Subject: Manual wafer plating bench

Hello,

We build wet-process equipment for university clean rooms and small fabs. Several of them want a bench on which one operator loads a wafer by hand, electroplates one face and rinses it. We expect to sell twelve a year. Building one should cost us no more than 80,000 euros.

The wafers are 150 mm to SEMI M1, 0.675 mm thick, with a 57.5 mm flat. The back stays dry, and no more than 3 mm of the rim may be covered. The film should be even within 5%. We need five wafers an hour with 10 µm of copper, from an acid sulphate bath that allows 3 A/dm². Some customers will run two chemistries side by side. These must not meet if a tank leaks, and no spill may leave the bench. Each bath is 25 litres or more, filtered, circulated at 12 l/min or more, and held anywhere from 20 to 70 °C.

The space is 2000 mm wide, 1750 deep and 2300 high, and the floor takes 750 kg in working order. The bench arrives by crane, or on a low pallet truck that is 680 mm across its forks and 35 mm high when lowered.

On site there are three exhaust pipes of 160 mm, each drawing 500 m³/h at up to 600 Pa; pure water, G1/2, 20 l/min at 3 bar; air, G1/4, 6 bar; cooling water at 12 °C, G1/4; drains of 50 mm for rinse water and 20 mm for each bath; and 400 V, 32 A.

Nothing may turn or be live where a hand can reach it. Mist has to be drawn off with the bench's doors open or shut. Whatever the operator moves for each wafer should need no more than 50 N a hand.

Our works cuts, welds and machines metals and plastics, and wires its own panels. Outside firms supply castings, mouldings, sheet metal, springs, forgings and coatings.

Regards,
Head of Product, wet-process equipment

---

**What five wafers an hour ask for**

1. **Two cells.** At 3 A/dm² copper grows 0.66 µm a minute, so 10 µm takes 15 minutes. One cell could never pass four wafers an hour. Two cells have 24 minutes for each wafer, which leaves 9 for loading and rinsing. They also give each chemistry its own loop. A wafer of 1.77 dm² takes 5.3 A; each cell gets a 20 A rectifier.

2. **Wafer face down on a fountain.** An upright cell with a paddle sheds bubbles more easily, but puts the whole holder, 220 mm across, under the bath with its contacts and joints. Face down, the holder dips 16 mm below the weir, and its screwed joint stays about 20 mm above.

3. **Three bays of 600 mm, electrics behind.** The rinse stands between the cells. A fourth bay for the electrics would make 2400 mm, against 2000 allowed. They go into a dry cabinet behind a splash wall, and the width is 1800.

**A dry back and a clean face**

4. **A screwed cup ring holds the wafer.** The wafer lies on an EPDM lip that follows its edge and flat. 48 gilded spring fingers touch the seed layer outside the lip, where it is dry. Six springs press from behind: 6 × 5.6 N/mm × 4 mm = about 135 N, of which the fingers take 37. A clamp with latches would be quicker, but loads the lip at a few points. The ring is PVDF and 200 mm across, so an estimated 8 N m needs 40 N from each hand.

5. **The wafer enters live, turning and at a slant.** A dead wafer would lose seed layer to the acid. A two-channel sensor therefore releases motor and rectifier 10° before the head is shut, and the wafer wets at 7 to 9°, depending on how high the bath stands over the weir. Air leaves through 24 slots in the ring, whose roofs lie 2.25 mm under the wafer.

6. **The head swings on a friction hinge with a gas spring.** Shut, the head weighs on the hinge with an estimated 13.3 N m. The spring pulls 375 N at 29.5 mm and bears 11. Two PEEK washers hold about 10 N m, so the head stays where it is left. Lifting takes (2.3 + 10) N m / 0.362 m = 34 N.

7. **An inert anode.** Platinised titanium suits most sulphate baths and keeps its shape. A copper anode would feed the bath, but it wears and sheds sludge. The price is dosing: each wafer takes 1.6 g of copper out of the bath. A porous cone over the anode leads its oxygen to two vent tubes. Above it, a diffuser with 126 holes of 3 mm spreads the flow, and a shield with a 136 mm opening keeps the wafer's edge from plating thick.

**Two baths, three trays, one exhaust**

8. **Tanks under the cells.** Inside, 480 × 300 × 285 mm holds 41 l to the brim; the working fill is 30. The floor falls 2° to its outlet. A pump rated 15 l/min at 4 m feeds a 10 inch filter and the cell through pipe with a 16 mm bore, at 1.2 m/s. A 1 kW heater warms 36 l by 50 K in 2.1 hours. A PFA coil takes 45 W/K × 8 K = 360 W out of a bath at 20 °C.

9. **The wet room's floor is the leak tray.** Two partitions divide it. A slot in each, 18 mm up, keeps the first 6 l in its own bay. A whole lost bath of 36 l would stand about 30 mm deep on the front trays' 1.27 m² alone, below their lowest edge at 43 mm; a slot to the rear tray lowers it further. Three higher trays would keep even that apart. They lift tanks and pumps, but must replace these, in which two lost baths would mix.

10. **Air is taken at the deck.** Slots behind each station lead down a closed shaft to the plenum. The bay below gets one hole of 25 mm: 491 mm² beside 7184 mm² of deck slots, or 6% of the air. Open doors therefore hardly change the draw. The plenum's drain has a trap that rises 80 mm less than its inlet leg, so it drains against 780 Pa.

11. **A quick-dump rinse.** Sprays fill the basin to a standpipe 159 mm above the grid, which covers a 150 mm wafer if its carrier lifts it by no more than 9 mm. An air cylinder drops a plug from a 90 mm hole, and a resistivity probe tells when the wafer is clean.

**A plastic room on a steel frame**

12. **Welded PP sheet round a steel frame.** PP resists the baths but creeps, so steel tube carries the cabinet and its electrics; the deck rests on upright PP walls. The steel posts rise only behind the splash wall. Coated steel panels would be cheaper, but one scratch in the wet room starts rust. Moulded housings lose on cost, since twelve benches a year cannot pay for the tools.

13. **Lifting.** Four M16 seats end flush with the roof. The front pair stands on arms, to bring the centre of mass between the eyes. An estimated 2.3 kN at 118 mm bends a 40 × 40 × 3 arm with 56 MPa. For the truck, the sills lie 40 mm up behind two gaps in the rear plinth.

**How the pieces are made**

- Frame: tube sawn, drilled, welded, then powder coated.
- Cabinet, tanks, basin, ducts: PP sheet sawn or routed, then hot-gas welded. Sheet sizes need no tools.
- Pipes: sawn, or bent hot where a bend saves fittings.
- Cell and head: turned and milled from PP, PVDF, acetal, 316L and titanium.
- Anode, bus plate, mounting plate: laser cut.
- Lip seal: moulded. No stock ring has a flat, so this small tool is worth its price.
- Bought: pumps, filters, valves, heaters, coils, sensors, motors, bearings, gas springs, rectifiers, switchgear, screens.

**Order of assembly**

1. Weld and coat the frame.
2. Weld floors, splash wall, shafts, plenum, partitions and side walls around it.
3. Fit tanks, pumps, filters and lines; then weld in the console's frame and the deck's ledges.
4. Build cells and basin on their deck plates, and lower them in.
5. Build the heads on the bench and pin them to their hinges.
6. Fit the wired mounting plate, hood, roof and rear panels; cap the anode lugs and the heads.
7. Hang the doors, fit the console's plate with its controls, and run with water.

**Check against the brief**

- Five wafers an hour: met on paper with copper in both cells; handling time to be tested. With another chemistry in one of them, the single copper cell stays under four: the buyer has to say what rate such a bench needs.
- Rim covered, 3 mm: **missed** by 0.12 at the ends of the flat. The lip reaches 2.4 mm in, and the ring's opening 2.5. With all play to one side 2.4 + 0.1 + 0.1 + 0.25 = 2.85 is covered. At the ends of the flat the contact ring can also turn, which adds 0.08, and so can the lip in its seat, by 0.2 / 29.5 × 28.3 = 0.19: together 3.12. The lip must be moulded 0.1 larger all round, so that it fills its seat and can't shift or turn; the ring's opening then covers the most, 2.93. That leaves 0.07 for the rings' machining tolerances, which have to be worked out. A lip that reached 2.8 would cover 3.25. This one is only 0.5 mm wide, so its rubber has 50 Shore A; whether it seals has to be tested.
- Dry back; film even within 5%; air swept off the face: to be tested.
- Bath volume: met, 30 l against 25. Flow: to be tested with a used filter.
- 20 to 70 °C: to be tested with the losses; heater and coil have the power on paper.
- Chemistries apart: met for one leaking tank. If both lose their baths, they mix in the trays, so cyanide and acid baths must not share a bench. As a ban can be forgotten, each bath's bay needs a tray without slots for its own 36 l; how far that lifts tanks and pumps has to be worked out. Rinse and exhaust are shared, so the ban stays.
- No spill leaves: met for one whole bath, but **missed** for a leak at the water inlet. Ahead of its valve, that has to be shut off in the building before the trays are full. A spring-shut valve for the building's end of that pipe, closed by the leak sensors, must come with the bench; how its lead leaves the cabinet has to be worked out.
- Size: met with the doors shut, 1800 × 1556 × 2050 mm with the stylus cords, in 2000 × 1750 × 2300. The rear doors are 884 wide and find only 194 behind them in that space; whether there is free floor beyond it must be asked of the buyer.
- Mass: estimated 580 kg with 30 l of water in each tank, and about 630 with both loops full of bath at 1.2 kg/l and the rinse basin full, of the 750 allowed; to be weighed.
- Pallet truck: met on a flat floor, with only 5 mm over the forks. Crane: under a spreader and with empty tanks, the arm's 56 MPa lie below the 235 at which its steel yields, but the weld at its root and the jerk of a lift are still to be calculated; a proof lift is to follow.
- Services: the given connections fit, once the cooling water is branched to two inlets and two returns, but **missed** for the exhaust's condensate, which needs one more 20 mm drain. As none is given, it must join the rinse drain behind its trap; whether a dump can back up into it has to be worked out. At 3 bar the 18 spray jets of 1.2 mm draw 0.62 × 20.4 mm² × 24.5 m/s = 18.6 l/min, of the 20 given; jets of 1.5 mm would draw nearly 30. Exhaust flow at 600 Pa is to be tested.
- Nothing live or turning within reach: **missed** in the head's last 10°. The gap at the front is then about 57 mm; the motor's 1.1 N m can be stalled with some 10 N. The seed layer needs this, so motor and rectifier must run only while a button under each hand on the handle is held, until a second sensor finds the head shut. How buttons and sensor are built in and wired has to be worked out. Behind the front doors, which have no interlock, the anode lugs carry up to 18 V. A PP cap is pressed over each; the wire leaves it by a slot of 10 mm, which keeps out a test finger of 12.
- Mist: 94% of the air is drawn at the deck, by area; capture to be tested.
- 50 N a hand: by estimate 34 N to lift the head, 40 N for the ring and 20 N for the basin's lid; to be tested.
- Cost: not costed, so the 80,000 euros aren't shown to hold; parts and hours have to be priced before release. Hand loading, sheet and pipe without tools, and bought units serve it.

**Open points**

The model below still lacks these changes.

- Release waits for: handle buttons, a lip that fills its seat, separate trays, water valve, the condensate's way into the rinse drain. It also waits for two sums: the lifting arms' welds and the costing.

design.py (build123d, millimetres) builds the pieces and their assembly, and ends with product, the parts list, where each made piece names the folder of its shop programs. Its other words: bodies: what moves as one, the first standing still; joins: how the copies of a body hold; joints: a tree, each at 0 in the pose drawn; stops: copies that meet at the end of a range; loops: pins that close a linkage; springs: their two ends; cables: drawn only; order: each copy with the way it comes from, and how far; show: about six seconds of the product at work; yearly: how many are made in a year; spec: the ratings, loads, sizes and flows of such a product; drives: what moves each axis; tools: tool points with their payload; harnesses: wires and cables with their ends, holds and runs, cut to length; fills: oil, gas, sand, potting or vacuum in a vessel, not drawn. Part 1 of 8:

FILE: design.py
"""Manual wafer plating bench: two fountain cells under hinged heads, and a quick-dump rinse between them."""

import re
from itertools import pairwise
from math import acos, cos, dist, radians, sin, sqrt, tan

from build123d import *


# ---------------------------------------------------------------- sizes
# x from the middle, y back from the plinth's face, z from the floor.

# Washers, nuts and lugs, and the grooves of O-rings with cords of 2 and 3
WASHER_T, HINGE_WASHER_T, M6_NUT_H, M8_NUT_H, LUG_T = 1.6, 2, 5.2, 6.8, 1
SMALL_GROOVE, LARGE_GROOVE, SPONGE_GROOVE = 1.5, 2.3, 2
GLAND_THREAD, MAINS_THREAD, PROBE_THREAD, BULKHEAD_THREAD = 20, 32, 20, 42  # EN 60423 and ISO 261 fine threads

# Cabinet of welded PP
WIDTH, HEIGHT, BACK, NOSE = 1800, 2050, 1400, -150
WALL, BAY = 12, 600
CORNER_ROOM = 2  # keeps an edge out of a routed corner
INNER = WIDTH / 2 - WALL
ACROSS = (-INNER, INNER)
BAYS, CELLS, SEAMS = (-BAY, 0, BAY), (-BAY, BAY), (-BAY / 2, BAY / 2)
SKIRT_Z, PLINTH_Z, CHEEK_FOOT_Y = 10, 143, -85
DECK, DECK_T, DECK_Y = 925, 20, 50
DECK_UNDER = DECK - DECK_T
CELL_DECK_W, BASIN_DECK_W, DECK_L, DECK_JOINT, DECK_SEAL_W, DECK_SEAL_H = 572, 624, 545, 2, 3, 8
LEDGE, LEDGE_X = 30, 273
PARTITION_LEDGE_W = BAY - WALL - 2 * LEDGE_X
HOOD_Y, HOOD_Z, SPLASH_Y, SOFFIT_ANGLE = 600, 1403, 740, 42
SPLASH_TOP = 1310
ROOF_Z = HEIGHT - WALL
HATCH_Y, HATCH_Z, HATCH_W, HATCH_H, HATCH_T = 344, 409, 592, 422, 6
MONITOR_X, MONITOR_Z, MONITOR_FRAME_T = -586, 1722, 8
MONITOR_BEZEL, MONITOR_GLASS, MONITOR_CASE = (555, 337, 8), (477, 268), (510, 292, 60)
MONITOR_FRAME, HATCH_GAP = (600, 394), 1.5
MONITOR_PITCH, HATCH_SCREW_IN, MULLION_W, MULLION_X = (534, 316), 14, 60, 16
WALL_SCREWS_Z, FACILITY_SCREWS_Z, REAR_SCREWS_Z, DECK_SCREWS_Y, STRIP_SCREW_Y = (520, 820), (520, 680, 840), (200, 400), (100, 550), 670
WALL_SLOT_PITCH, DECK_SLOT_PITCH, DECK_SLOT_IN, FAN_SLOT_PITCH = 60, 180, 26, 20
DECK_SLOT_X, SLOT_COLLAR = 65, (370, 44, 12)  # clear of the junction boxes
WALL_SLOT, DECK_SLOT, FAN_SLOT, WALL_SLOTS, DECK_SLOTS, FAN_SLOTS = (170, 30), (168, 22), (90, 10), 5, 2, 5
HATCH_R, HATCH_LAP, CASE_ROOM, POST_ROOM = 8, 20, 4, 6

# Steel frame
TUBE, SILL_H, TUBE_WALL, TUBE_R, SILL_Z, VENT_D, VENT_X = 40, 60, 3, 4, 40, 5, 100
FRAME_TOP = SILL_Z + SILL_H
FLOOR = FRAME_TOP + WALL
POST_X, FOOT_X, FOOT_PLATE_T = INNER - TUBE / 2, 700, 12
DRY_Y, PANEL_Y = SPLASH_Y + WALL, 1330
FRONT_SILL_Y, FRONT_POST_Y, REAR_POST_Y = WALL + TUBE / 2, DRY_Y + TUBE / 2, PANEL_Y - TUBE / 2
WET_SPAN, DRY_SPAN, RAIL_L = FRONT_POST_Y - FRONT_SILL_Y - TUBE, REAR_POST_Y - FRONT_POST_Y - TUBE, 2 * POST_X - TUBE
LOW_RAIL_Z, MID_RAIL_Z, TOP_RAIL_Z, PLATE_RAILS_Z = 460, DECK - WALL - TUBE / 2, ROOF_Z - TUBE / 2, (1140, 1900)
FOOT_PLATE_L, FOOT_PLATE_W, FOOT_THREAD, FOOT_H = 80, 30, 12, 125
WELL_D, WELL_BORE, KERB_H, TRAY_DRAIN_X, TRAY_DRAIN_Z, SCUPPER_AT, WELD_GAP = 32, 28, 48, -40, FLOOR + 12, (-160, 10), 0.1
LIFT_PAD_T, LIFT_THREAD, LIFT_PITCH, LIFT_SINK, ROOF_PLUG_L = 30, 16, 2, 3, 18  # for DIN 580 M16 eye bolts, whose shank is 27 long
POST_TOP, LIFT_ARM_L = HEIGHT - LIFT_PAD_T, DRY_Y - HOOD_Y - WALL - CORNER_ROOM
FORK_GAP_X, FORK_GAP_W = 270, 200
RIVET_NUT_D, RIVET_NUT_L, RIVET_NUT_RIM, RIVET_NUT_THREAD, RIVET_NUT_THREAD_L = 9, 12, 0.5, 6, 7  # as set

# Console: places on the plate are x and the distance up its slope
CONSOLE_Z, CONSOLE_ANGLE, CONSOLE_L, CONSOLE_T = 791, 40, 195, 10
BAND_LEAN, BAND_L, CONSOLE_FLOOR_Z = 15, 147, 645
LIP_ANGLE, LIP_L, LIP_T = 11, 202, 8
RIBS_X = (-860, -300, 0, 300, 860)
DISPLAY_X, DISPLAY_S, DISPLAY_FRAME_T = -5, 110, 6
DISPLAY_BEZEL, DISPLAY_GLASS, DISPLAY_CASE = (182, 130, 6), (152, 86), (150, 100, 50)
DISPLAY_GLASS_DROP, GLASS_ROOM = 8, 1.2
KEY_COLUMNS, SIDE_COLUMNS, KEY_ROWS = (135, 181), (-198, -152), [22 + 36 * k for k in range(5)]
STOP_X, STOP_S, STOP_FOOT, STOP_TRAVEL, BUTTON_HOLE = -178, 78, 80, 4, 22.3  # IEC 60947-5-1 mounting hole
STYLUS_S, STYLUS_H, CLIP_X = 17, 9, 45
DISPLAY_FRAME = (214, 162)
DISPLAY_PITCH, CONSOLE_SCREWS_S, CABLEWAY_AT, CABLEWAY_D, CLIP_PEG_D = (168, 116), (40, 130), (-10, 52), 60, 6
LIP_SCREWS, LIP_SCREW_PITCH, LIP_SCREW_IN = 15, 120, 14

# Doors
DOOR_T, DOOR_Y, DOOR_Z, DOOR_H, DOOR_GAP, PIVOT_IN = 15, -57.5, 157, 481, 3, 12
PIVOT_X = INNER - DOOR_GAP - PIVOT_IN
OUTER_DOOR_W, MIDDLE_DOOR_W = INNER - BAY / 2 - 1.5 * DOOR_GAP, BAY - DOOR_GAP
FRONT_PIVOTS = (-PIVOT_X, PIVOT_IN - MIDDLE_DOOR_W / 2, PIVOT_X)
CATCH_W, PIVOT_D, PIVOT_L, STRIKE_D, TIGHT = 16, 6, 35, 12, 0.1
PIN_SEAT = PIVOT_D - TIGHT
CATCH_PITCH, CATCH_ROWS, LOCK_X, LOCK_SINK, INTERLOCK_UP, INTERLOCK_PITCH, INTERLOCK_T = 28, (22, 34), 57, 4, 300, 60, 12
LOUVRE_Z, LOUVRE, LOUVRE_PITCH, LOUVRES = 440, (150, 10), (180, 22), (2, 3)
PIVOT_BORE, EAR_W, KICK_Y, PARTITION_Y, STRIKE_T, LOCK_THREAD, LOCK_SEAT_D = 6.2, 30, -45, -40, 4, 22, 30
REAR_DOOR_Y, REAR_DOOR_W, REAR_DOOR_H = BACK - DOOR_T / 2, INNER - 1.5 * DOOR_GAP, ROOF_Z - DECK - 4
DOOR_MID, REAR_DOOR_MID, MULLION_Y = DOOR_Z + DOOR_H / 2, (DECK + ROOF_Z) / 2, BACK - DOOR_T - WALL
FRONT_DOOR_SWING, REAR_DOOR_SWING = 94.7, 110.4
DOOR_GRIPS_X, DOOR_GRIP_W, DOOR_GRIP_Y = (-400, 200, 400), 160, -20  # room for fingers behind each door's lower edge
STAY_L, STAY_TUBE_L, STAY_STROKE, STAY_ARM, STAY_Y, STAY_Z, STAY_THREAD, STAY_THREAD_L = 440, 380, 280, 200, 1365, ROOF_Z - 30, 8, 16
STAY_BLOCK_L, STAY_BLOCK_W, STAY_LUG_T, STAY_SCREW_PITCH = 80, 30, 20, 50
STAY_OFFSET, STAY_BLOCK_H = BACK - DOOR_T - STAY_Y, ROOF_Z - STAY_Z
FRONT_STAY_L, FRONT_STAY_TUBE_L, FRONT_STAY_STROKE, FRONT_STAY_ARM = 340, 300, 195, 170

# Cell: heights from the deck
CELL_Y, RIM_R, RIM_BORE_R, RIM_H = 355, 160, 125, 45
SPIGOT_R, FLANGE_T, JACKET_R, JACKET_WALL = 143, 12, 140, 7
CUP_Z, CUP_FLOOR_T, CUP_R, CUP_BORE_R, BOWL_Z = -165, 20, 100, 90, -80
CUP_FLOOR, LUG_Z = CUP_Z + CUP_FLOOR_T, -CUP_FLOOR_T - WASHER_T - M8_NUT_H
WEIR_Z, BOWL_BORE_R, THROAT_R, DIFFUSER_Z, DIFFUSER_T, SHIELD_R = 0, 118, 98, -60, 8, 104
RING_T, SHIELD_T, STUD_X, STUD_H, STUD_L, ANODE_T, RETURN_Y = 14, 4, 55, 15, 36, 2, 116
COCK_AT, COCK_THREAD, COCK_BORE, COCK_PLUG_Z, COCK_L, NIPPLE_L = (-50, -50), 12, 6, 22, 54, 22
RIM_SCREW_R, DIFFUSER_SCREW_R, SCREEN_HOLE_R = 151, 111, 7
ANODE_RINGS, DIFFUSER_RINGS, DIFFUSER_PITCH = ((31, 12), (43, 18), (67, 30), (78, 36)), 6, 15  # rings of holes
CHECK_L, SCREEN_DEPTH, SEAT_APEX, BALL_D = 70, 16, 53, 18
CHECK_D, CHECK_FLATS, CHECK_BORE, CHAMBER_D, UNION_END_L, SCREEN_D, SCREEN_T, SCREEN_HOLE_D = 40, 36, 12, 22, 20, 23.2, 2, 5
INLET_THREAD, INLET_BORE, INLET_H, INLET_COLLAR_D, BLEED_D, BLEED_Z = 25, 18, 41, 38, 5, 8
INLET_CAP_THREAD, INLET_CAP_D, INLET_CAP_H, INLET_CAP_BORE, INLET_PORT_D, INLET_PORT_Z = 30, 40, 36, (26, 30), 10, 23
BARRIER_Z, BARRIER_T, BARRIER_RISE, BARRIER_RIM_H, BARRIER_SEAT_R = 26, 3, 12, 8, 87
GAS_VENT_Z, GAS_VENT_R, GAS_VENT_TUBE = 34, 129, {"d": 6, "wall": 1, "radius": 18}
STUD_THREAD, STUD_D, STUD_FLATS, ANODE_R, ANODE_BORE_R, ANODE_HOLE_D, DIFFUSER_HOLE_D = 8, 22, 19, 86, 21, 8, 3
LUG_PIN_D, LUG_PIN_L, LUG_CAP_D, LUG_CAP_BORE, LUG_CAP_SLOT = 5, 8, 26, 22, 10
DIFFUSER_R, SHIELD_BORE, RETURN_D, RETURN_BORE = BOWL_BORE_R - 0.4, 136, 32, 26
CENTRE_JET_D, HOSE_THREAD, HOSE_BORE, HOSE_FITTING_L = 10, 16, 8, 26
CELL_VENT_D, CELL_VENT_Z, CELL_VENT_ANGLE, AIR_INLET_D, AIR_INLET_ANGLE, VENT_PLUG_T, PLENUM_NIPPLE_Z = 10, 30, 110, 8, -15, 4, -215
VENT_RISER_D, VENT_STUB_D, VENT_STUB_L, VENT_SOCKET, COUPLER_D, COUPLER_L, COUPLER_GRIP = 8, 12, 64, 8, 20, 40, 18
HEAD_SENSOR_D, HEAD_SENSOR_L, HEAD_SENSOR_WELL, HEAD_SENSOR_R, HEAD_SENSOR_ANGLE = 8, 50, 13, 152, 30
BALL_DEPTH = SEAT_APEX - BALL_D / 2 * sqrt(2)
SCREEN_Z = 0.5 - SCREEN_DEPTH  # short of the shoulder, so that the valve body seats on its O-ring
BALL_LIFT, INLET_END = BALL_DEPTH - BALL_D / 2 + SCREEN_Z, SCREEN_Z + SCREEN_T - CUP_FLOOR_T
HINGE_Y, HINGE_Z, HEAD_SWING = 170, 65, 90
MAGNET_R, MAGNET_BORE, HEAD_MAGNET_T, MAGNET_PLUG_T = 145, 10.2, 10, 2
BLOCK_W, TONGUE_W, KNUCKLE_R, TONGUE_R, FRICTION_T = 100, 48, 15, 12, 2
DISC_D, DISC_BORE, DISC_T, DISC_CONE, DISC_TRAVEL = 20, 10.2, 0.8, 0.55, 0.4  # DIN 2093 B20
DISC_PAIR = 2 * DISC_T + DISC_CONE - DISC_TRAVEL
DISCS_X = BLOCK_W / 2 + HINGE_WASHER_T + DISC_PAIR
# The tongue's tail and the gas spring that pulls it down: y and z from the hinge's axis
TAIL_L, TAIL_T, TAIL_PIN, FORK_W, FORK_L = 40, 20, (30, 5), 11, 23
STRUT_FOOT, STRUT_SLOT, STRUT_SLOT_Y, HANGER_W = (15, -197), (42, 22), 16, 30
STRUT_D, STRUT_ROD_D, STRUT_L, STRUT_TUBE_L, STRUT_STROKE, STRUT_PIN_D, STRUT_PIN_L, EYE_D, EYE_W, EYE_L = 19, 6, 166, 122, 50, 8, 45, 14, 10, 19
HINGE_GAP, HINGE_GAP_Z, HINGE_PIN_L = TONGUE_W + 2 * FRICTION_T, HINGE_Z - TAIL_L - 3, BLOCK_W + 20
BLOCK_SCREWS_Y, BLOCK_SCREW_PITCH, BLOCK_HEEL = 18, (72, 30), (45, 35)
HINGE_PIN_D, HINGE_THREAD, PIN_HEAD, PIN_FLATS, PIN_PLAY, BUSH_D, BUSH_TIGHT = 12, 10, (20, 5), 17, 0.06, 16, 0.05
POST_AT, POST_D, POST_H, BUMPER_Z = (115, 210), 40, 175, 160
CONDUIT_AT, CONDUIT_D, SOCKET_D, SOCKET_H, DECK_PORT_AT, DECK_PORT_D = (-163, 135), 16, 30, 20, (228, -50), 25

# Head: heights from the face that lies on the rim, with the head shut
LID_R, LID_T, HANDLE_W, HANDLE_REACH, HANDLE_T = 153, 35, 274, 201, 20
HANDLE_R, HANDLE_BAR, HANDLE_WEB, RECESS_R, RECESS_DEPTH = 90, 18, 36, 115, 5
MIST_SEAL_R, MIST_SEAL_BORE_R = 145, 131
MIST_SEAL_T, MIST_SEAL_SQUEEZE = 20, 1  # fitted width of a V-ring VA-250
COVER_R, COVER_WALL, COVER_TOP, CAP_T, GLAND_Z = 80, 6, 218, 10, 180
HOUSING_FLANGE_T, BEARING_W, SPACER_L, SLIP_RING_L, PILLAR_L, MOTOR_PLATE_T = 21, 12, 16, 18, 60, 6
BEARING_BORE, BEARING_D, BEARING_TIGHT, SHOULDER_D, SHAFT_SEAL_BORE, SHAFT_SEAL_D, SHAFT_SEAL_W = 20, 42, 0.08, 36, 25, 35, 7  # ISO 15 6004, DIN 3760
HOUSING_R, SLIP_RING_D, MOTOR_PLATE_D, HUB_D, COLLAR_D, COLLAR_T, DRIVE_END_D = 48, 36, 98, 16, 35, 4, 10
CAP_THREAD, CAP_THREAD_L, CAP_NECK_L, CAP_SPIGOT_L, CAP_BORE, GLAND_SEAT_D = 150, 12, 3, 10, 136, 29
HOUSING_SPIGOT_D, HOUSING_SPIGOT_L = 60, 15  # the lower bearing lies within the lid
BEARING_Z = LID_T - HOUSING_SPIGOT_L
HOUSING_TOP, COVER_L = BEARING_Z + 2 * BEARING_W + SPACER_L, COVER_TOP - CAP_T - LID_T
MOTOR_Z = HOUSING_TOP + PILLAR_L + MOTOR_PLATE_T
SPINDLE_THREAD_Z, FLAT_L = (HOUSING_TOP + SLIP_RING_L - 2, HOUSING_TOP + SLIP_RING_L + 11), 12
MOTOR_W, MOTOR_L, MOTOR_HOLES, MOTOR_PILOT = 57, 78, 47.14, 38.1  # NEMA 23 face; the length is with encoder and driver
HOLDER_Z, HOLDER_T, HOLDER_R, HOLDER_THREAD, HOLDER_PITCH = -38, 36, 100, 180, 3
CUP_RING_Z, CUP_RING_H, SLINGER_R, SLINGER_T = -61, 39, 110, 6
CONTACT_THREAD, CUP_STEP, CUP_RELIEF, HOLDER_THREAD_L, RELIEF = 170, 14, 10, 10, 2 * HOLDER_PITCH
WAFER_Z, WAFER_D, WAFER_T, WAFER_FLAT = -58, 150, 0.675, 57.5  # SEMI M1 wafer
SEAL_Z, FINGER_Z, FINGER_T, CONTACT_RING_T, BUS_T, LOCK_WASHER_T = WAFER_Z - 1.7, WAFER_Z - 0.6, 0.1, 11, 3, 2.2
LIP_SQUEEZE, POCKET_PLAY, SEAT_PLAY, LEAD_IN = 0.25, 0.25, 0.1, 0.8
CONTACT_Z = FINGER_Z + FINGER_T
CONTACT_FOOT_R, CONTACT_FOOT_T, CONTACT_FLAT_Y, CONTACT_COLLAR_R, CUP_KEY_TOP = 83, 5, 80.5, 80, 5
CLAMP_RING_T = CONTACT_RING_T - CONTACT_FOOT_T
KEEPER_T, KEEPER_FLOOR_T, KEEPER_RECESS_D, KEEPER_RELIEF, KEEPER_KNOB, KEEPER_VENT_D = 9.5, 3, 132, (124, 0.5), (30, 14), 16
DETENTS, DETENT_Z, DETENT_D, DETENT_L, DETENT_BALL_D, DETENT_STROKE, DETENT_HOLE_D = 3, 5.5, 4, 5, 3, 0.8, 2.5
AIR_SLOTS, AIR_SLOT_W, AIR_SLOT_DEPTH = 24, 6, 0.75
BREATHER_R, BREATHER_THREAD, BREATHER_L, BREATHER_HOLE_L, BREATHER_BORE = 34, 6, 7, 11, 5
ROTOR_LOCK_R, ROTOR_LOCK_ANGLE, ROTOR_LOCK_THREAD, ROTOR_LOCK_PIN_D, ROTOR_LOCK_STROKE, LOCK_NOTCH_D = 106, 60, 12, 6, 6, 10
BACKING_Z, BACKING_T, BACKING_D, BACKING_BORE, SPRING_R, SPRING_L = WAFER_Z + WAFER_T + KEEPER_FLOOR_T, 11, 130, 34, 52, 10
BACKING_LIFT, BACKING_RECESS = HOLDER_Z - BUS_T - BACKING_Z - BACKING_T, (118, 0.5)
FLUTES, FLUTE_DEPTH, FLUTE_L = 12, 2.5, 16
SPRING_D, SPRING_WIRE, SPRING_COILS, SPRING_FREE_L = 9, 1, 3, 14
LOCK_NUT_D, LOCK_NUT_H = 32, 9.6
KEY_W, KEY_L, KEYWAY_R, NOTCH_D, NOTCH_DEPTH = 5, 20, 10.3, 5, 2
BUS_D, SEAL_WEB_T, SEAL_BEAD_T, SEAL_LIP_T = 170, 0.8, 1.3, WAFER_Z + LIP_SQUEEZE - SEAL_Z
SEAL_EDGE, FINGER_ROOT, FINGER_KNEE, SEAL_LIP_FROM, SEAL_LIP_TO = -4, -2.5, -0.2, 1.9, 2.4  # inward from the wafer's edge
FINGER_W, FINGER_BEND_R, FINGER_ANGLE, FINGER_TIP_L, ROUND_FINGERS, FLAT_FINGERS = 3, 0.4, 30, 1.5, (42, 7.5), (6, 9.5)  # counts and pitches
WAFER_FLAT_Y = sqrt(WAFER_D**2 - WAFER_FLAT**2) / 2
HOUSING_SCREW_R, PILLAR_R, BRUSH_X, BRUSH_PITCH, BRUSH_H, COVER_SCREW_Z, COVER_SEAL_Z = 60, 41, -33, 26, 18, 7, 16
MOTOR_FLANGE_T, COUPLING_DROP, CONTACT_PIN_R, GUIDE_L, MOTOR_PLATE_FLAT = 5, 22, 78, 8, -29

# Bath loop: x from the cell's axis
TANK_W, TANK_L, TANK_H, TANK_T, TANK_LID_T, TANK_Y, RUNNER, TANK_FALL = 500, 320, 290, 10, 15, 400, 40, 2
TANK_Z = FLOOR + RUNNER
TANK_TOP = TANK_Z + TANK_T + TANK_H + TANK_LID_T
PIPE_D, PIPE_WALL, PIPE_BEND, SOCKET, UNION_WEB, G1, G_QUARTER = 20, 2, 40, 14, 8, 33.25, 13.16  # ISO 228 threads
PUMP_X, LOOP_Y, PUMP_BASE_T, PUMP_AXIS, PUMP_OUTLET, STUB_L = -170, 240, 20, 60, 85, 45
SUCTION_Z = FLOOR + PUMP_BASE_T + PUMP_AXIS
PORT_Y = TANK_Y + TANK_T - STUB_L - UNION_WEB
FLOW_SENSOR_L, FILTER_X, FILTER_Z, FILTER_PORT, FILTER_HEAD, FILTER_PITCH, RISER_X, CROSSING_Z = 96, 30, 490, 80, 35, 56, 200, 610
FILTER_R, FILTER_HOLE_L, SUMP_THREAD, SUMP_THREAD_L, SUMP_BORE_R, SUMP_Z, SUMP_L = 62, 16, 110, 25, 48, -30, 262
CARTRIDGE_D, CARTRIDGE_BORE, CARTRIDGE_L = 64, 28, 250  # 10 inch, open at both ends
SPILL_SLOT, SPILL_Y, SPILL_LIFT = (120, 16), 120, 26
VALVE_D, VALVE_FACE, VALVE_REACH, SADDLE_W, SADDLE_T = 48, 20, 40, 80, 20
PUMP_INLET = PORT_Y - VALVE_REACH - VALVE_FACE - LOOP_Y
OUTLET_X, OUTLET_Z = 215, TANK_Z + TANK_T + PIPE_D / 2 - PIPE_WALL  # its bore is flush with the floor's low edge
WASTE_X, WASTE_Y, WASTE_Z, WASTE_LEG, WASTE_FALL = 65, 305, 137, 60, 0.5
COOLER_Y, COOLER_PITCH, COOLER_H, COOLING_Z, COOLING_HOSE_D = 570, 70, 30, 570, 12
PORT_NECK_L, PORT_NIPPLE_L, COOLING_VALVE_L, RETURN_VALVE_L, ACTUATOR_D, ACTUATOR_H, ACTUATOR_AT, PILOT_H = 16, 10, 90, 55, 44, 70, 36, 55
LEAK_X, LEAK_Y, LEAK_LIFT, LEAK_PITCH, LEAK_T = 100, 200, 13, 36, 13
FILLER_AT, HEATER_AT, BATH_PROBE_AT, TANK_VENT_AT, PROBES_Y, PROBE_PITCH = (165, 530), (-160, 600), (-200, 460), (200, 270), 660, 80
RUNNER_PITCH, BRACKET_IN, PUMP_BASE_Y, PUMP_FOOT_PITCH, PUMP_FOOT_T = 220, 20, -120, (112, 70), 6
FILLER_THREAD, HEATER_THREAD, TANK_VENT_D, PUMP_BASE, SENSOR_BLOCK = 100, 64, 16, (150, 120), (60, 30)
FILLER_CAP_D, FILLER_CAP_T, FILLER_SPIGOT_L, FILLER_CAP_BORE, FILLER_RELIEF, FINGER_GRIP_D, FINGER_GRIP_R = 116, 18, 22, 80, 6, 16, 62
SENSOR_TOP = SUCTION_Z + PUMP_OUTLET + FLOW_SENSOR_L
INLET_Z = DECK + CUP_Z - CHECK_L
BRACKET_T, BRACKET_W, BRACKET_REACH, RETURN_L, NECK_D, NECK_L, HEATER_BOSS_D, NIPPLE_Y = 15, 90, 225, 344, 120, 24, 84, 430

# Rinse basin
BASIN_Y, BASIN_W, BASIN_L = 315, 250, 410
BASIN_T, BASIN_Z, BASIN_FLOOR_Z, BASIN_FLOOR_T, DRAIN_FLOOR_T = 10, 515, 635, 15, 20
BASIN_FRONT, BASIN_BACK, BASIN_H = BASIN_Y - BASIN_L / 2, BASIN_Y + BASIN_L / 2, DECK_UNDER - BASIN_Z
DUMP_FLANGE_T, DUMP_STROKE, CYLINDER_L, ROD_OUT = 20, 25, 84, 32  # the plug seats with 15 of the cylinder's 40 to spare
DUMP_BORE, DUMP_PORT, DUMP_FLANGE_D, DUMP_SPIGOT_H, STEM_D, STEM_BOSS_D, STEM_BOSS_H, STEM_GROOVE = 90, 125, 180, 38, 20, 36, 50, (24, 3.3)
PLUG_D, PLUG_T, PLUG_CONE_H, PLUG_NECK_R, ROD_THREAD, ROD_HOLE_L = 116, 12, 14, (49.4, 50.8), 8, 22
DRAIN_D, DRAIN_BORE, STANDPIPE_L, GRID_T, GRID_SLOT, JET_D, FIRST_JET = 50, 44, 200, 6, (120, 16), 1.2, 45
CYLINDER_Z = BASIN_Z - DUMP_FLANGE_T
SPRAY_X, SPRAY_Z, MANIFOLD_Y, FITTING = 105, 870, 570, 13
LINK_L = SPRAY_X - 2 * FITTING
WATER_Z, DRAIN_X, DRAIN_Z, FILL_VALVE_Y, FILL_VALVE_L = 600, 70, BASIN_Z + DRAIN_FLOOR_T + DRAIN_BORE / 2, 1200, 110
DRAIN_STUB_L, SLEEVE_L, SLEEVE_WEB = 55, 70, 3
BASIN_LID_W, BASIN_LID_L, BASIN_LID_T, LID_HINGE_Y, LID_SWING = 300, 490, 8, 571, 84
LID_TOP, LID_HINGE_H, GRIP_Y, GRIP_X, GRIP_H = DECK + BASIN_LID_T, 6, 110, 60, 50
LID_HINGE_X, HINGE_BAR_W, GRIP_L, GRIP_BAR, GRIP_T = 90, 24, 160, 16, 15
LEAF_PITCH, LEAF_SCREW_Y, LEAF_T = 28, 15, 4.5
STANDPIPE_AT, GRID_Y, GRID_W, GRID_L, GRID_PITCH, GRID_BAR, GRID_BAR_X = (-50, BASIN_BACK - 36), BASIN_Y - 20, 180, 320, 32, 20, 75
DUMP_SCREW_R, STEM_SEAL_Z, CYLINDER_PITCH, PLUG_GROOVE, OHMS_X, OHMS_LIFT, SPRAY_ANGLE, JET_PITCH = 80, 42, 32.5, 3.4, 70, 14, 50, 40
TRANSMITTER_D, TRANSMITTER_Z = 40, (20, 85)

# Exhaust and electrics
PLENUM_W, PLENUM_L, PLENUM_H, PLENUM_T, DUCT_Z, DUCT_D, DUCT_BORE, DAMPER_L = 1680, 188, 230, 10, 755, 160, 152, 130
DAMPER_Y = DRY_Y + PLENUM_L + PLENUM_T
PLENUM_FLOOR, BAY_VENT_D, BAY_VENT_Z = DUCT_Z - PLENUM_H / 2 + PLENUM_T, 25, 842
# Inside of the shaft that leads each bay's deck slots to its wall slots
SHAFT_W, SHAFT_L, SHAFT_Z = DECK_SLOT_PITCH + DECK_SLOT[0], 60, DUCT_Z - WALL_SLOT[0] / 2
PLENUM_DRAIN_X, TRAP_Y, TRAP_W, TRAP_DEPTH, TRAP_FALL = -410, 195, 120, 200, 80
PLATE_X, PLATE_Z, PLATE_W, PLATE_H, PLATE_T = 275, 1520, 1110, 800, 2.5
PLATE_FACE = DRY_Y + TUBE + PLATE_T
DIN_H, DIN_ROWS, TRUNK_ROWS = 7.5, (1750, 1530, 1310), (1860, 1640, 1420)
DIN_L, SHORT_DIN_L, SHORT_DIN_X = 1000, 380, (-35, 585)
TRUNK_L, TRUNK_W, TRUNK_H, TRUNK_WALL, SLOT_W, SLOT_PITCH = 1010, 40, 100, 2, 14, 24
SIDE_TRUNK_X, SIDE_TRUNK_L = [PLATE_X + i * (TRUNK_L + TRUNK_W) / 2 for i in (-1, 1)], TRUNK_ROWS[0] - TRUNK_ROWS[2] + TRUNK_W
TERMINAL_H, TIE_RAIL_Z, TIE_RAIL_H = 20, 1190, 22
POLE_W, POLE_H, WELL_IN, COMB_X, COMB_PINS, COMB_PIN_D, COMB_PIN_L = 18, 85, 8, 658, 10, 6, 12  # DIN 43880 modules
LADDER_X, LADDER_W, RUNG_W, RUNG_PITCH = -350, 100, 40, 130
BOARD_W, BOARD_H, BOARD_T, BOARD_LIFT, BOARD_PITCH = 160, 100, 1.6, 20, 3.81
RECTIFIERS_X, RECTIFIER_Y, RECTIFIER_W, RECTIFIER_L, RECTIFIER_H = (-720, -460), 1130, 132, 380, 440
FAN_X, FAN_Y, MAINS_X, ISOLATOR_Z, ISOLATOR_ENTRY, ISOLATOR_BOX, ISOLATOR_REACH = 500, 1040, 750, 780, 60, (100, 130, 85), 85
JUNCTION_X, JUNCTION_Z, JUNCTION_W, JUNCTION_L, JUNCTION_H, JUNCTION_WALL = -180, 740, 90, 130, 57, 4
JUNCTION_WAYS = (-24, -12, *(5 + 5.2 * k for k in range(6)))
JUNCTION_GLAND_X, JUNCTION_GLAND_Z, JUNCTION_EAR, JUNCTION_SCREW_IN, JUNCTION_LID_T = 18, 34, 9, 6, 3
EXHAUST_SWITCH_X, AIR_X, REGULATOR_Z, MANIFOLD_Z, AIR_HOLE_X, UNIT_PITCH, UNIT_FOOT_T = -300, -330, 640, 780, 80, 88, 4
PLATE_SCREW_PITCH, RAIL_SCREW_PITCH, SHORT_SCREW_PITCH, LADDER_SCREW_PITCH, TRAY_SCREW_PITCH = 525, 475, 330, 60, 150
MAINS_Z, EARTH_STUD_X, EARTH_STUD_Z, EARTH_SCREW_X, FAN_PITCH, ISOLATOR_PITCH = 600, 640, 1230, 620, 105, 56
SENSOR_BOX_Z, SENSOR_BOX_L, SENSOR_BOX_H, PORT_PITCH = 640, 240, 25, 26
KEY_MODULE_X, KEY_MODULE_Y, KEY_MODULE = 20, -5, (120, 50, 36)
TRAY_Y, TRAY_W, TRAY_H, TRAY_T, TIE_PITCH, LANE = 990, 250, 35, 1, 100, 13
TRAY_Z = LOW_RAIL_Z + TUBE / 2
WALL_GLAND_Z, DRIVE_GLAND_Z, CONSOLE_GLAND_Z, FLOOR_GLAND_Y, RISER_TIE_Z, MOUNT_H = 560, 535, 720, DAMPER_Y + 10, 700, 6
# Devices on the rails: width, height, depth, row, x of each, terminals above, terminals below
WAYS = [str(k + 1) for k in range(22)]
DEVICES = {
    "Residual current breaker": (4 * POLE_W, POLE_H, 70, 0, [730], "N 1 3 5".split(), "N2 2 4 6".split()),
    "Breaker": (POLE_W, POLE_H, 70, 0, range(685, 570, -POLE_W), ["2"], ["1"]),
    "Contactor": (45, 80, 95, 0, range(500, 250, -48), "1 3 5 21 A1".split(), "2 4 6 22 A2".split()),
    "Power supply": (60, 125, 125, 0, [178], "L N PE".split(), "M P1 P2 P3".split()),
    "Control breaker": (POLE_W, POLE_H, 70, 0, range(98, 58, -POLE_W), ["2"], ["1"]),
    "Safety relay": (45, 100, 115, 0, [-12, -60, -108], "A1 S11 S21 S34 13 23".split(), "A2 S12 S22 Y32 14 24".split()),
    "Solid state relay": (23, 100, 110, 1, [730, 682], "L A1".split(), "T A2".split()),
    "Pump controller": (45, 100, 110, 1, [622, 562], "L N A1".split(), "T A2".split()),
    "Temperature limiter": (23, 100, 115, 1, [490, 442], "A1 A2 11 14".split(), "R1 R2".split()),
    "Controller": (130, 100, 75, 1, [-140], "L M Q1 Q2 Q3 I1".split(), "A1 B1 A2 B2 A3 B3".split()),
    "Signal module": (46, 100, 75, 1, range(-52, 90, 46), ["L", "M", *WAYS[8:16]], WAYS[:8]),
    "Network switch": (45, 100, 80, 2, [-170], "L M".split(), []),
    "Terminal strip": (104, 60, 48, 2, range(-70, 460, 105), WAYS[:20], WAYS[:20]),
    "Load terminals": (176, 60, 48, 2, [610], WAYS, WAYS),
    "Feed terminals": (70, 60, 48, 2, [MAINS_X - 10], *["L1 L2 L3 N PE E1 E2".split()] * 2),
}
# Plugs of the interface board: x, the edge (1 toward the terminals), nets
CELL_SIGNALS = "HEAD FLOW HIGH LOW LEAK".split()
INPUTS = [f"{signal}_{hand}" for hand in "LR" for signal in CELL_SIGNALS] + ["LEAK_M"]
BOARD_PLUGS = {
    "J1": (56, 1, ["+24V", "0V"]),
    "J2": (-48, 1, ["+24V_SENSORS", "0V", *INPUTS[:5], "ANODE_SENSE_L", "CATHODE_SENSE_L"]),
    "J3": (-4, 1, ["+24V_SENSORS", "0V", *INPUTS[5:10], "ANODE_SENSE_R", "CATHODE_SENSE_R"]),
    "J4": (30, 1, ["+24V_SENSORS", "0V", INPUTS[10]]),
    "J5": (-40, -1, [f"IN_{net}" for net in INPUTS]),
    "J6": (0, -1, ["CELL_R_N", "CELL_R_P", "CELL_L_N", "CELL_L_P"]),
    "J7": (44, -1, ["EXHAUST_OK", "NO_LEAK", "HEAT_R", "LEVEL_OK_R", "HEAT_L", "LEVEL_OK_L"]),
}
# Where each cable passes the splash wall (x, z), the cabinet's floor (x) and the console's back (x)
WALL_ENTRIES = {
    **{f"{hand} {use}": (x + dx, DRIVE_GLAND_Z if use == "drive" else WALL_GLAND_Z) for hand, x in zip(("Left", "Right"), CELLS)
       for use, dx in (("pump", -230), ("plating", JUNCTION_X - JUNCTION_GLAND_X), ("drive", JUNCTION_X + JUNCTION_GLAND_X), ("heater", -126), ("sensors", 200))},
    "Rinse sensors": (200, WALL_GLAND_Z), "Dump open": (-260, WALL_GLAND_Z), "Dump shut": (-260, WALL_GLAND_Z - 32),
    "Stop": (-830, 600), "Keys": (830, 600), "Left display": (-335, 600), "Right display": (335, 600),
}
FLOOR_ENTRIES = dict(zip(
    ("Left display", "Left plating", "Right plating", "Right display", "Stop", "Keys", "Exhaust", "Valves", "Rinse sensors",
     "Left drive", "Left sensors", "Right drive", "Right sensors", "Left pump", "Left heater", "Right pump", "Right heater"),
    (*range(-228, -130, 32), *range(110, 500, 32))))
CONSOLE_ENTRIES = {name: WALL_ENTRIES[name][0] for name in ("Stop", "Left display", "Right display", "Keys")}

# Standard parts: size, and the material where it isn't plated steel
A4, TITANIUM, FKM, SPONGE = "stainless steel 316", "titanium grade 2", "rubber FKM", "foam"  # EPDM with closed cells
STANDARD = {
    "Foot nut": ("ISO4035 M12", A4), "Wall screw": ("ISO7380 M6x25", A4), "Roof screw": ("ISO10642 M6x25", A4),
    "Hatch screw": ("ISO10642 M5x16", "PVDF"), "Console screw": ("ISO10642 M4x20", "PVDF"), "Lip screw": ("ISO10642 M6x25", A4),
    "Deck screw": ("ISO10642 M6x35", "PVDF"), "Strip screw": ("ISO10642 M6x35", "PVDF"),
    "Facility screw": ("ISO7380 M6x25", A4), "Rear panel screw": ("ISO7380 M6x25", A4), "Mullion screw": ("ISO10642 M5x25", A4), "Stay screw": ("ISO10642 M6x30", A4),
    "Catch screw": ("ISO4762 M4x25", A4), "Strike screw": ("ISO10642 M3x10", A4), "Magnet screw": ("ISO10642 M3x10", A4),
    "Interlock screw": ("ISO4762 M4x20", A4), "Monitor screw": ("ISO4762 M4x25", A4), "Display screw": ("ISO4762 M3x20", A4),
    "Rim screw": ("ISO4762 M6x50", A4), "Rim O-ring": ("ORING 272x3", FKM), "Inlet O-ring": ("ORING 29x2", FKM), "Check O-ring": ("ORING 29x2", FKM),
    "Stud O-ring": ("ORING 12x2", FKM), "Stud washer": ("ISO7089 M8", A4), "Stud nut": ("ISO4032 M8", A4),
    "Anode screw": ("ISO7380 M5x10", TITANIUM), "Diffuser screw": ("ISO10642 M4x30", "PEEK"),
    "Hinge block screw": ("ISO4762 M6x40", A4),
    "Hinge washer": ("ISO7089 M10", A4), "Hinge nut": ("ISO7040 M10", A4),
    "Head magnet": ("MAGNET 10x10", None), "Housing screw": ("ISO4762 M6x35", A4), "Housing O-ring": ("ORING 136x2", FKM), "Cover O-ring": ("ORING 144x2", FKM), "Cap O-ring": ("ORING 146.5x2", FKM),
    "Cover screw": ("ISO10642 M4x16", "PVDF"), "Motor plate screw": ("ISO4762 M5x14", A4),
    "Motor screw": ("ISO4762 M4x10", A4), "Brush screw": ("ISO4762 M3x25", A4), "Hub O-ring": ("ORING 26x2", FKM),
    "Bus screw": ("ISO7380 M6x16", A4), "Cup O-ring": ("ORING 185x3", SPONGE),
    "Pump screw": ("ISO4762 M6x20", A4), "Filter screw": ("ISO4762 M6x30", A4), "Sump O-ring": ("ORING 98x3", FKM), "Leak sensor screw": ("ISO4762 M4x25", "PVDF"),
    "Junction box screw": ("ISO4762 M4x16", A4), "Junction lid screw": ("ISO7045 M3x10", A4), "Sensor box screw": ("ISO4762 M4x20", A4),
    "Lug nut": ("ISO4035 M8", A4), "Key module screw": ("ISO4762 M4x12", A4), "Tray screw": ("ISO7380 M6x16", A4),
    "Dump flange screw": ("ISO4762 M6x35", A4), "Dump flange O-ring": ("ORING 134x3", FKM), "Stem O-ring": ("ORING 19.5x2.5", FKM),
    "Plug O-ring": ("ORING 100x4", FKM), "Cylinder screw": ("ISO4762 M5x100", A4),
    "Grip screw": ("ISO10642 M5x20", "PVDF"), "Lid leaf screw": ("ISO10642 M4x12", "PVDF"), "Deck leaf screw": ("ISO10642 M4x12", "PVDF"),
    "Plate screw": ("ISO7380 M6x16", None), "Ladder screw": ("ISO7380 M6x16", None), "Rail screw": ("ISO7380 M4x6", None), "Trunking screw": ("ISO7380 M4x6", None),
    "Board screw": ("ISO7045 M3x6", None), "Terminal screw": ("ISO7380 M5x12", None), "Rectifier screw": ("ISO4762 M6x14", A4), "Fan screw": ("ISO10642 M4x20", A4),
    "Earth stud": ("STUD M6x20", None), "Earth nut": ("ISO4032 M6", None), "Earth screw": ("ISO7380 M6x12", A4), "Tie rail screw": ("ISO7380 M4x8", None),
    "Air unit screw": ("ISO4762 M4x12", A4), "Pressure switch screw": ("ISO4762 M4x12", A4), "Isolator screw": ("ISO4762 M4x20", A4),
}

# ---------------------------------------------------------------- places
UP, DOWN, FRONT, REAR, LEFT, RIGHT = (0, 0, 1), (0, 0, -1), (0, -1, 0), (0, 1, 0), (-1, 0, 0), (1, 0, 0)
TURNS = {UP: (0, 0, 0), DOWN: (180, 0, 0), FRONT: (90, 0, 0), REAR: (-90, 0, 0), LEFT: (0, -90, 0), RIGHT: (0, 90, 0)}
BOTH = (-1, 1)


def at(x=0, y=0, z=0, way=UP):
    """A place whose z axis points that way."""
    return Location((x, y, z), TURNS[way])


def within(frames, *places):
    """The same places in each of the frames."""
    return [frame * place for frame in frames for place in places]


def spaced(count, pitch):
    """A row about zero."""
    return [pitch * (k - (count - 1) / 2) for k in range(count)]


def pair_of(pitch, y=0, z=0):
    return [at(x, y, z) for x in spaced(2, pitch)]


def circle_of(count, radius, z=0, start=0, way=UP):
    return [Rot(0, 0, start + 360 * k / count) * at(radius, 0, z, way) for k in range(count)]


def corners_of(width, length, z=0, way=UP):
    return [at(i * width / 2, j * length / 2, z, way) for i in BOTH for j in BOTH]


def point(frame, x=0, y=0, z=0):
    return [round(v, 3) for v in (frame * Pos(x, y, z)).position]


def direction(frame, way=UP):
    return [round(v, 5) + 0 for v in (frame * Pos(*way)).position - frame.position]


CONSOLE = Location((0, NOSE, CONSOLE_Z), (CONSOLE_ANGLE, 0, 0))
BAND = Location(point(CONSOLE, z=-CONSOLE_T), (90 + BAND_LEAN, 0, 0))
LIP = Location((0, DECK_Y, DECK), (-LIP_ANGLE, 0, 0))
STATIONS = [CONSOLE * Pos(x + DISPLAY_X, 0, 0) for x in CELLS]
CELL = [at(x, CELL_Y, DECK) for x in CELLS]
HINGE = within(CELL, at(0, HINGE_Y, HINGE_Z))
HEAD_OPEN = (HEAD_SWING, 0)
HEAD = [hinge * Rot(-angle, 0, 0) * Pos(0, -HINGE_Y, RIM_H - HINGE_Z) for hinge, angle in zip(HINGE, HEAD_OPEN)]
STRUT_FEET, STRUT_EYES = within(HINGE, at(0, *STRUT_FOOT)), [hinge * Rot(-angle, 0, 0) * Pos(0, *TAIL_PIN) for hinge, angle in zip(HINGE, HEAD_OPEN)]
STRUTS = [Location(Plane(foot.position, RIGHT, eye.position - foot.position)) for foot, eye in zip(STRUT_FEET, STRUT_EYES)]
STRUT_REACH = [(eye.position - foot.position).length for foot, eye in zip(STRUT_FEET, STRUT_EYES)]
LOOP = [at(x) for x in CELLS]
HATCH = Location(Plane.YZ.offset(-INNER)) * Pos(HATCH_Y, HATCH_Z)
MONITOR = at(MONITOR_X, HOOD_Y - MONITOR_FRAME_T, MONITOR_Z, FRONT)
DISPLAYS = within(STATIONS, at(0, DISPLAY_S, DISPLAY_FRAME_T))
OVER, FALLING = Rot(0, 180, 0), Rot(-WASTE_FALL, 0, 0)
REAR_DOORS = [at(-PIVOT_X, REAR_DOOR_Y, REAR_DOOR_MID), at(PIVOT_X, REAR_DOOR_Y, REAR_DOOR_MID) * OVER]
# Where each front stay is anchored, hanging under the console's floor, with x toward the door's pivot
FRONT_STAYS = [at(x + way * (FRONT_STAY_ARM + FRONT_STAY_L), DOOR_Y + DOOR_T / 2 + STAY_OFFSET, CONSOLE_FLOOR_Z - STAY_BLOCK_H) * (OVER if way > 0 else at(way=DOWN))
               for x, way in zip(FRONT_PIVOTS, (1, 1, -1))]
CATCHES = [at(x + way[0] * WALL / 2, DOOR_Y + DOOR_T / 2, DOOR_MID, way) for x, way in ((SEAMS[0], LEFT), (SEAMS[1], LEFT), (SEAMS[1], RIGHT))]
PIVOTS = [(x, DOOR_Y, PLINTH_Z, CONSOLE_FLOOR_Z + WALL) for x in FRONT_PIVOTS] + [(i * PIVOT_X, REAR_DOOR_Y, DECK - WALL, HEIGHT) for i in BOTH]
PUMPS = within(LOOP, at(PUMP_X, LOOP_Y, SUCTION_Z))
PUMP_FEET = within([at(0, PUMP_BASE_Y, PUMP_FOOT_T - PUMP_AXIS)], *corners_of(*PUMP_FOOT_PITCH))
FILTERS = within(LOOP, at(FILTER_X, LOOP_Y, FILTER_Z))
FILTER_HOLES = corners_of(FILTER_PITCH, FILTER_PITCH, FILTER_HEAD)
FINGER_GRIPS = circle_of(8, FINGER_GRIP_R)
CUP_FLUTES, SLINGER_FLUTES = (circle_of(FLUTES, radius + FINGER_GRIP_D / 2 - FLUTE_DEPTH, start=180 / FLUTES) for radius in (HOLDER_R, SLINGER_R))
LOCK_NOTCHES = circle_of(4, ROTOR_LOCK_R + 1, start=ROTOR_LOCK_ANGLE)
SPANNER_NOTCHES = circle_of(2, CONTACT_THREAD / 2, CLAMP_RING_T, 20)
VENT_PORT, AIR_INLET = (Rot(0, 0, angle) * at(RIM_R, 0, CELL_VENT_Z, RIGHT) for angle in (CELL_VENT_ANGLE, AIR_INLET_ANGLE))
AIR_SLOT_PLACES = circle_of(AIR_SLOTS, HOLDER_R, start=180 / AIR_SLOTS)
# On the wafer's edge, with y pointing inward
FINGER_PLACES = [Rot(0, 0, angle) * at(0, -WAFER_D / 2) for angle in spaced(*ROUND_FINGERS)] + [Rot(0, 0, 180) * at(x, -WAFER_FLAT_Y) for x in spaced(*FLAT_FINGERS)]
DUMP = at(0, BASIN_Y, CYLINDER_Z)
LID_HINGES = [at(i * LID_HINGE_X, LID_HINGE_Y, LID_TOP) for i in BOTH]
BOARD = at(PLATE_X, PLATE_FACE + BOARD_LIFT, DIN_ROWS[1], REAR)
ISOLATOR = at(MAINS_X, PANEL_Y, ISOLATOR_Z, REAR)
FAN_HOLES, ISOLATOR_HOLES, BOARD_HOLES = corners_of(FAN_PITCH, FAN_PITCH), corners_of(ISOLATOR_PITCH, ISOLATOR_PITCH), corners_of(BOARD_W - 10, BOARD_H - 10)
MONITOR_HOLES, DISPLAY_HOLES = corners_of(*MONITOR_PITCH), corners_of(*DISPLAY_PITCH)
COMB_TEETH = [at(x) for x in spaced(COMB_PINS, POLE_W)]
GLANDS = {
    **{("wall", name): at(x, DRY_Y, z, REAR) for name, (x, z) in WALL_ENTRIES.items()},
    **{("floor", name): at(x, FLOOR_GLAND_Y, DECK) for name, x in FLOOR_ENTRIES.items()},
    **{("console", name): at(x, DECK_Y - WALL, CONSOLE_GLAND_Z, FRONT) for name, x in CONSOLE_ENTRIES.items()},
}
THIN = ("Dump open", "Dump shut", "Exhaust", "Valves", *CONSOLE_ENTRIES)
GLAND_KINDS = {piece: [] for piece in ("Bay gland", "Floor gland", "Console gland", "Signal gland", "Plating gland")}
for where, name in GLANDS:
    use = "Console" if where == "console" else "Signal" if name in THIN else "Plating" if "plating" in name else "Bay" if where == "wall" else "Floor"
    GLAND_KINDS[f"{use} gland"].append((where, name))
# Tie mounts: the piece that each is welded to, and its place; the cable runs along its y axis.
CROSSWISE, FLOOR_MOUNTS_X, ROOF_MOUNTS_X = Rot(0, 0, 90), (-200, 130, 460), ((-430,), (400, 100, -200))
ENABLE_MOUNTS, PILOT_MOUNTS = {"Left": (864, (-560, -170, 220)), "Right": (888, (-300, 60, 340))}, ((-130, 855), (150, 855), (330, 855))

MOUNTS = {
    **{f"{hand} {use}": (f"Tank front-{n}", loop * at(x, TANK_Y, z, FRONT)) for n, hand, loop in zip((1, 2), ("Left", "Right"), LOOP)
       for use, x, z in (("pump", -230, 420), ("flow", -130, 420), ("leak", LEAK_X, 420), ("leak foot", LEAK_X, 210))},
    **{f"{hand} {use} top": (f"Tank lid-{n}", loop * at(x, 460, TANK_TOP)) for n, hand, loop in zip((1, 2), ("Left", "Right"), LOOP)
       for use, x in (("flow", -130), ("leak", LEAK_X))},
    **{f"{hand} anode": (f"Cross ledge-{n}", at(x + JUNCTION_X - JUNCTION_GLAND_X, HOOD_Y, DECK_UNDER - LEDGE, DOWN)) for n, hand, x in zip((2, 4), ("Left", "Right"), CELLS)},
    **{f"{hand} head sensor": (f"Cross ledge-{n}", at(x + 60, HOOD_Y, DECK_UNDER - LEDGE, DOWN)) for n, hand, x in zip((2, 4), ("Left", "Right"), CELLS)},
    "Rinse leak": ("Tray floor-1", at(LEAK_X + 50, 480, FLOOR)),
    **{f"Rinse leak {z}": ("Splash wall-1", at(LEAK_X + 50, SPLASH_Y, z, FRONT)) for z in (200, 470)},
    **{f"Reed switch {port}": ("Drain floor-1", at(PORT_PITCH * (port - 4.5), 480, BASIN_Z, DOWN)) for port in (1, 2)},
    **{f"Resistivity {y}": ("Basin side-2", at(BASIN_W / 2 + BASIN_T, y, 660, RIGHT)) for y in (180, 460)},
    **{f"{name} riser": ("Plenum back-1", at(x, DAMPER_Y, RISER_TIE_Z, REAR)) for name, x in FLOOR_ENTRIES.items()},
    "Valves": ("Facility panel-1", at(AIR_X - 140, PANEL_Y, 670, FRONT)),
    **{f"{name} drop": ("Splash wall-1", at(-240, DRY_Y, 1030 + 25 * k, REAR) * CROSSWISE) for k, name in enumerate(("Monitor supply", "Left fan", "Right fan"))},
    "Dump open": ("Partition-1", at(SEAMS[0] + WALL / 2, 520, 520, RIGHT)),
    "Dump shut": ("Partition-1", at(SEAMS[0] + WALL / 2, 520, 480, RIGHT)),
    "Stop": ("Left wall-1", at(-INNER, 400, 680, RIGHT)),
    "Keys": ("Right wall-1", at(INNER, 400, 680, LEFT)),
    "Left display": ("Partition-1", at(SEAMS[0] - WALL / 2, 400, 680, LEFT)),
    "Right display": ("Partition-2", at(SEAMS[1] + WALL / 2, 400, 680, RIGHT)),
    **{f"Fan {x}": ("Roof-1", at(x, 880, ROOF_Z, DOWN) * CROSSWISE) for row in ROOF_MOUNTS_X for x in row},
    **{f"{hand} rectifier {x}": ("Cabinet floor-1", at(x, y, DECK) * CROSSWISE) for hand, y in (("Left", 810), ("Right", 840)) for x in FLOOR_MOUNTS_X},
    **{name: ("Mullion-1", at(x, MULLION_Y, z, FRONT)) for name, x, z in (("Left door top", -16, 1380), ("Left door", -16, 1020), ("Right door", 16, 1020))},
    **{f"{hand} door {y}": ("Cabinet floor-1", at(x, y, DECK)) for hand, x in (("Left", -16), ("Right", 16)) for y in (1200, 940)},
    **{f"{hand} enable {x}": ("Cabinet floor-1", at(x, y, DECK) * CROSSWISE) for hand, (y, row) in ENABLE_MOUNTS.items() for x in row},
    **{f"Cooling pilot {x}": ("Facility panel-1", at(x, PANEL_Y, z, FRONT) * CROSSWISE) for x, z in PILOT_MOUNTS},
    "Rectifier network": ("Splash wall-1", at(-580, DRY_Y, 1280, REAR) * CROSSWISE),
}

AT = {
    # frame
    "Sill": [at(0, y, SILL_Z + SILL_H / 2) for y in (FRONT_SILL_Y, FRONT_POST_Y, REAR_POST_Y)],
    "Wet bearer": [at(i * x, (FRONT_SILL_Y + FRONT_POST_Y) / 2, SILL_Z + SILL_H / 2) * Rot(0, 0, 90) for i in BOTH for x in (BAY / 2, BAY, POST_X)],
    "Dry bearer": [at(i * x, (FRONT_POST_Y + REAR_POST_Y) / 2, SILL_Z + SILL_H / 2) * Rot(0, 0, 90) for i in BOTH for x in (BAY / 2, POST_X)],
    "Front post": [at(i * POST_X, FRONT_POST_Y, (FRAME_TOP + ROOF_Z) / 2, LEFT) for i in BOTH],
    "Rear post": [at(i * POST_X, REAR_POST_Y, (FRAME_TOP + POST_TOP) / 2, LEFT) for i in BOTH],
    "Long rail": [at(0, FRONT_POST_Y, MID_RAIL_Z), at(0, REAR_POST_Y, MID_RAIL_Z), at(0, REAR_POST_Y, LOW_RAIL_Z)],
    "Plate rail": [at(0, FRONT_POST_Y, z) for z in PLATE_RAILS_Z],
    "Roof rail": [at(0, y, TOP_RAIL_Z) for y in (FRONT_POST_Y, REAR_POST_Y)],
    "Side rail": [at(i * POST_X, (FRONT_POST_Y + REAR_POST_Y) / 2, z) * Rot(0, 0, 90) for i in BOTH for z in (MID_RAIL_Z, TOP_RAIL_Z)],
    "Tray rail": [at(i * POST_X, (FRONT_POST_Y + REAR_POST_Y) / 2, LOW_RAIL_Z) * Rot(0, 0, 90) for i in BOTH],
    "Lifting arm": [at(i * POST_X, DRY_Y - LIFT_ARM_L / 2, POST_TOP - TUBE / 2) * CROSSWISE for i in BOTH],
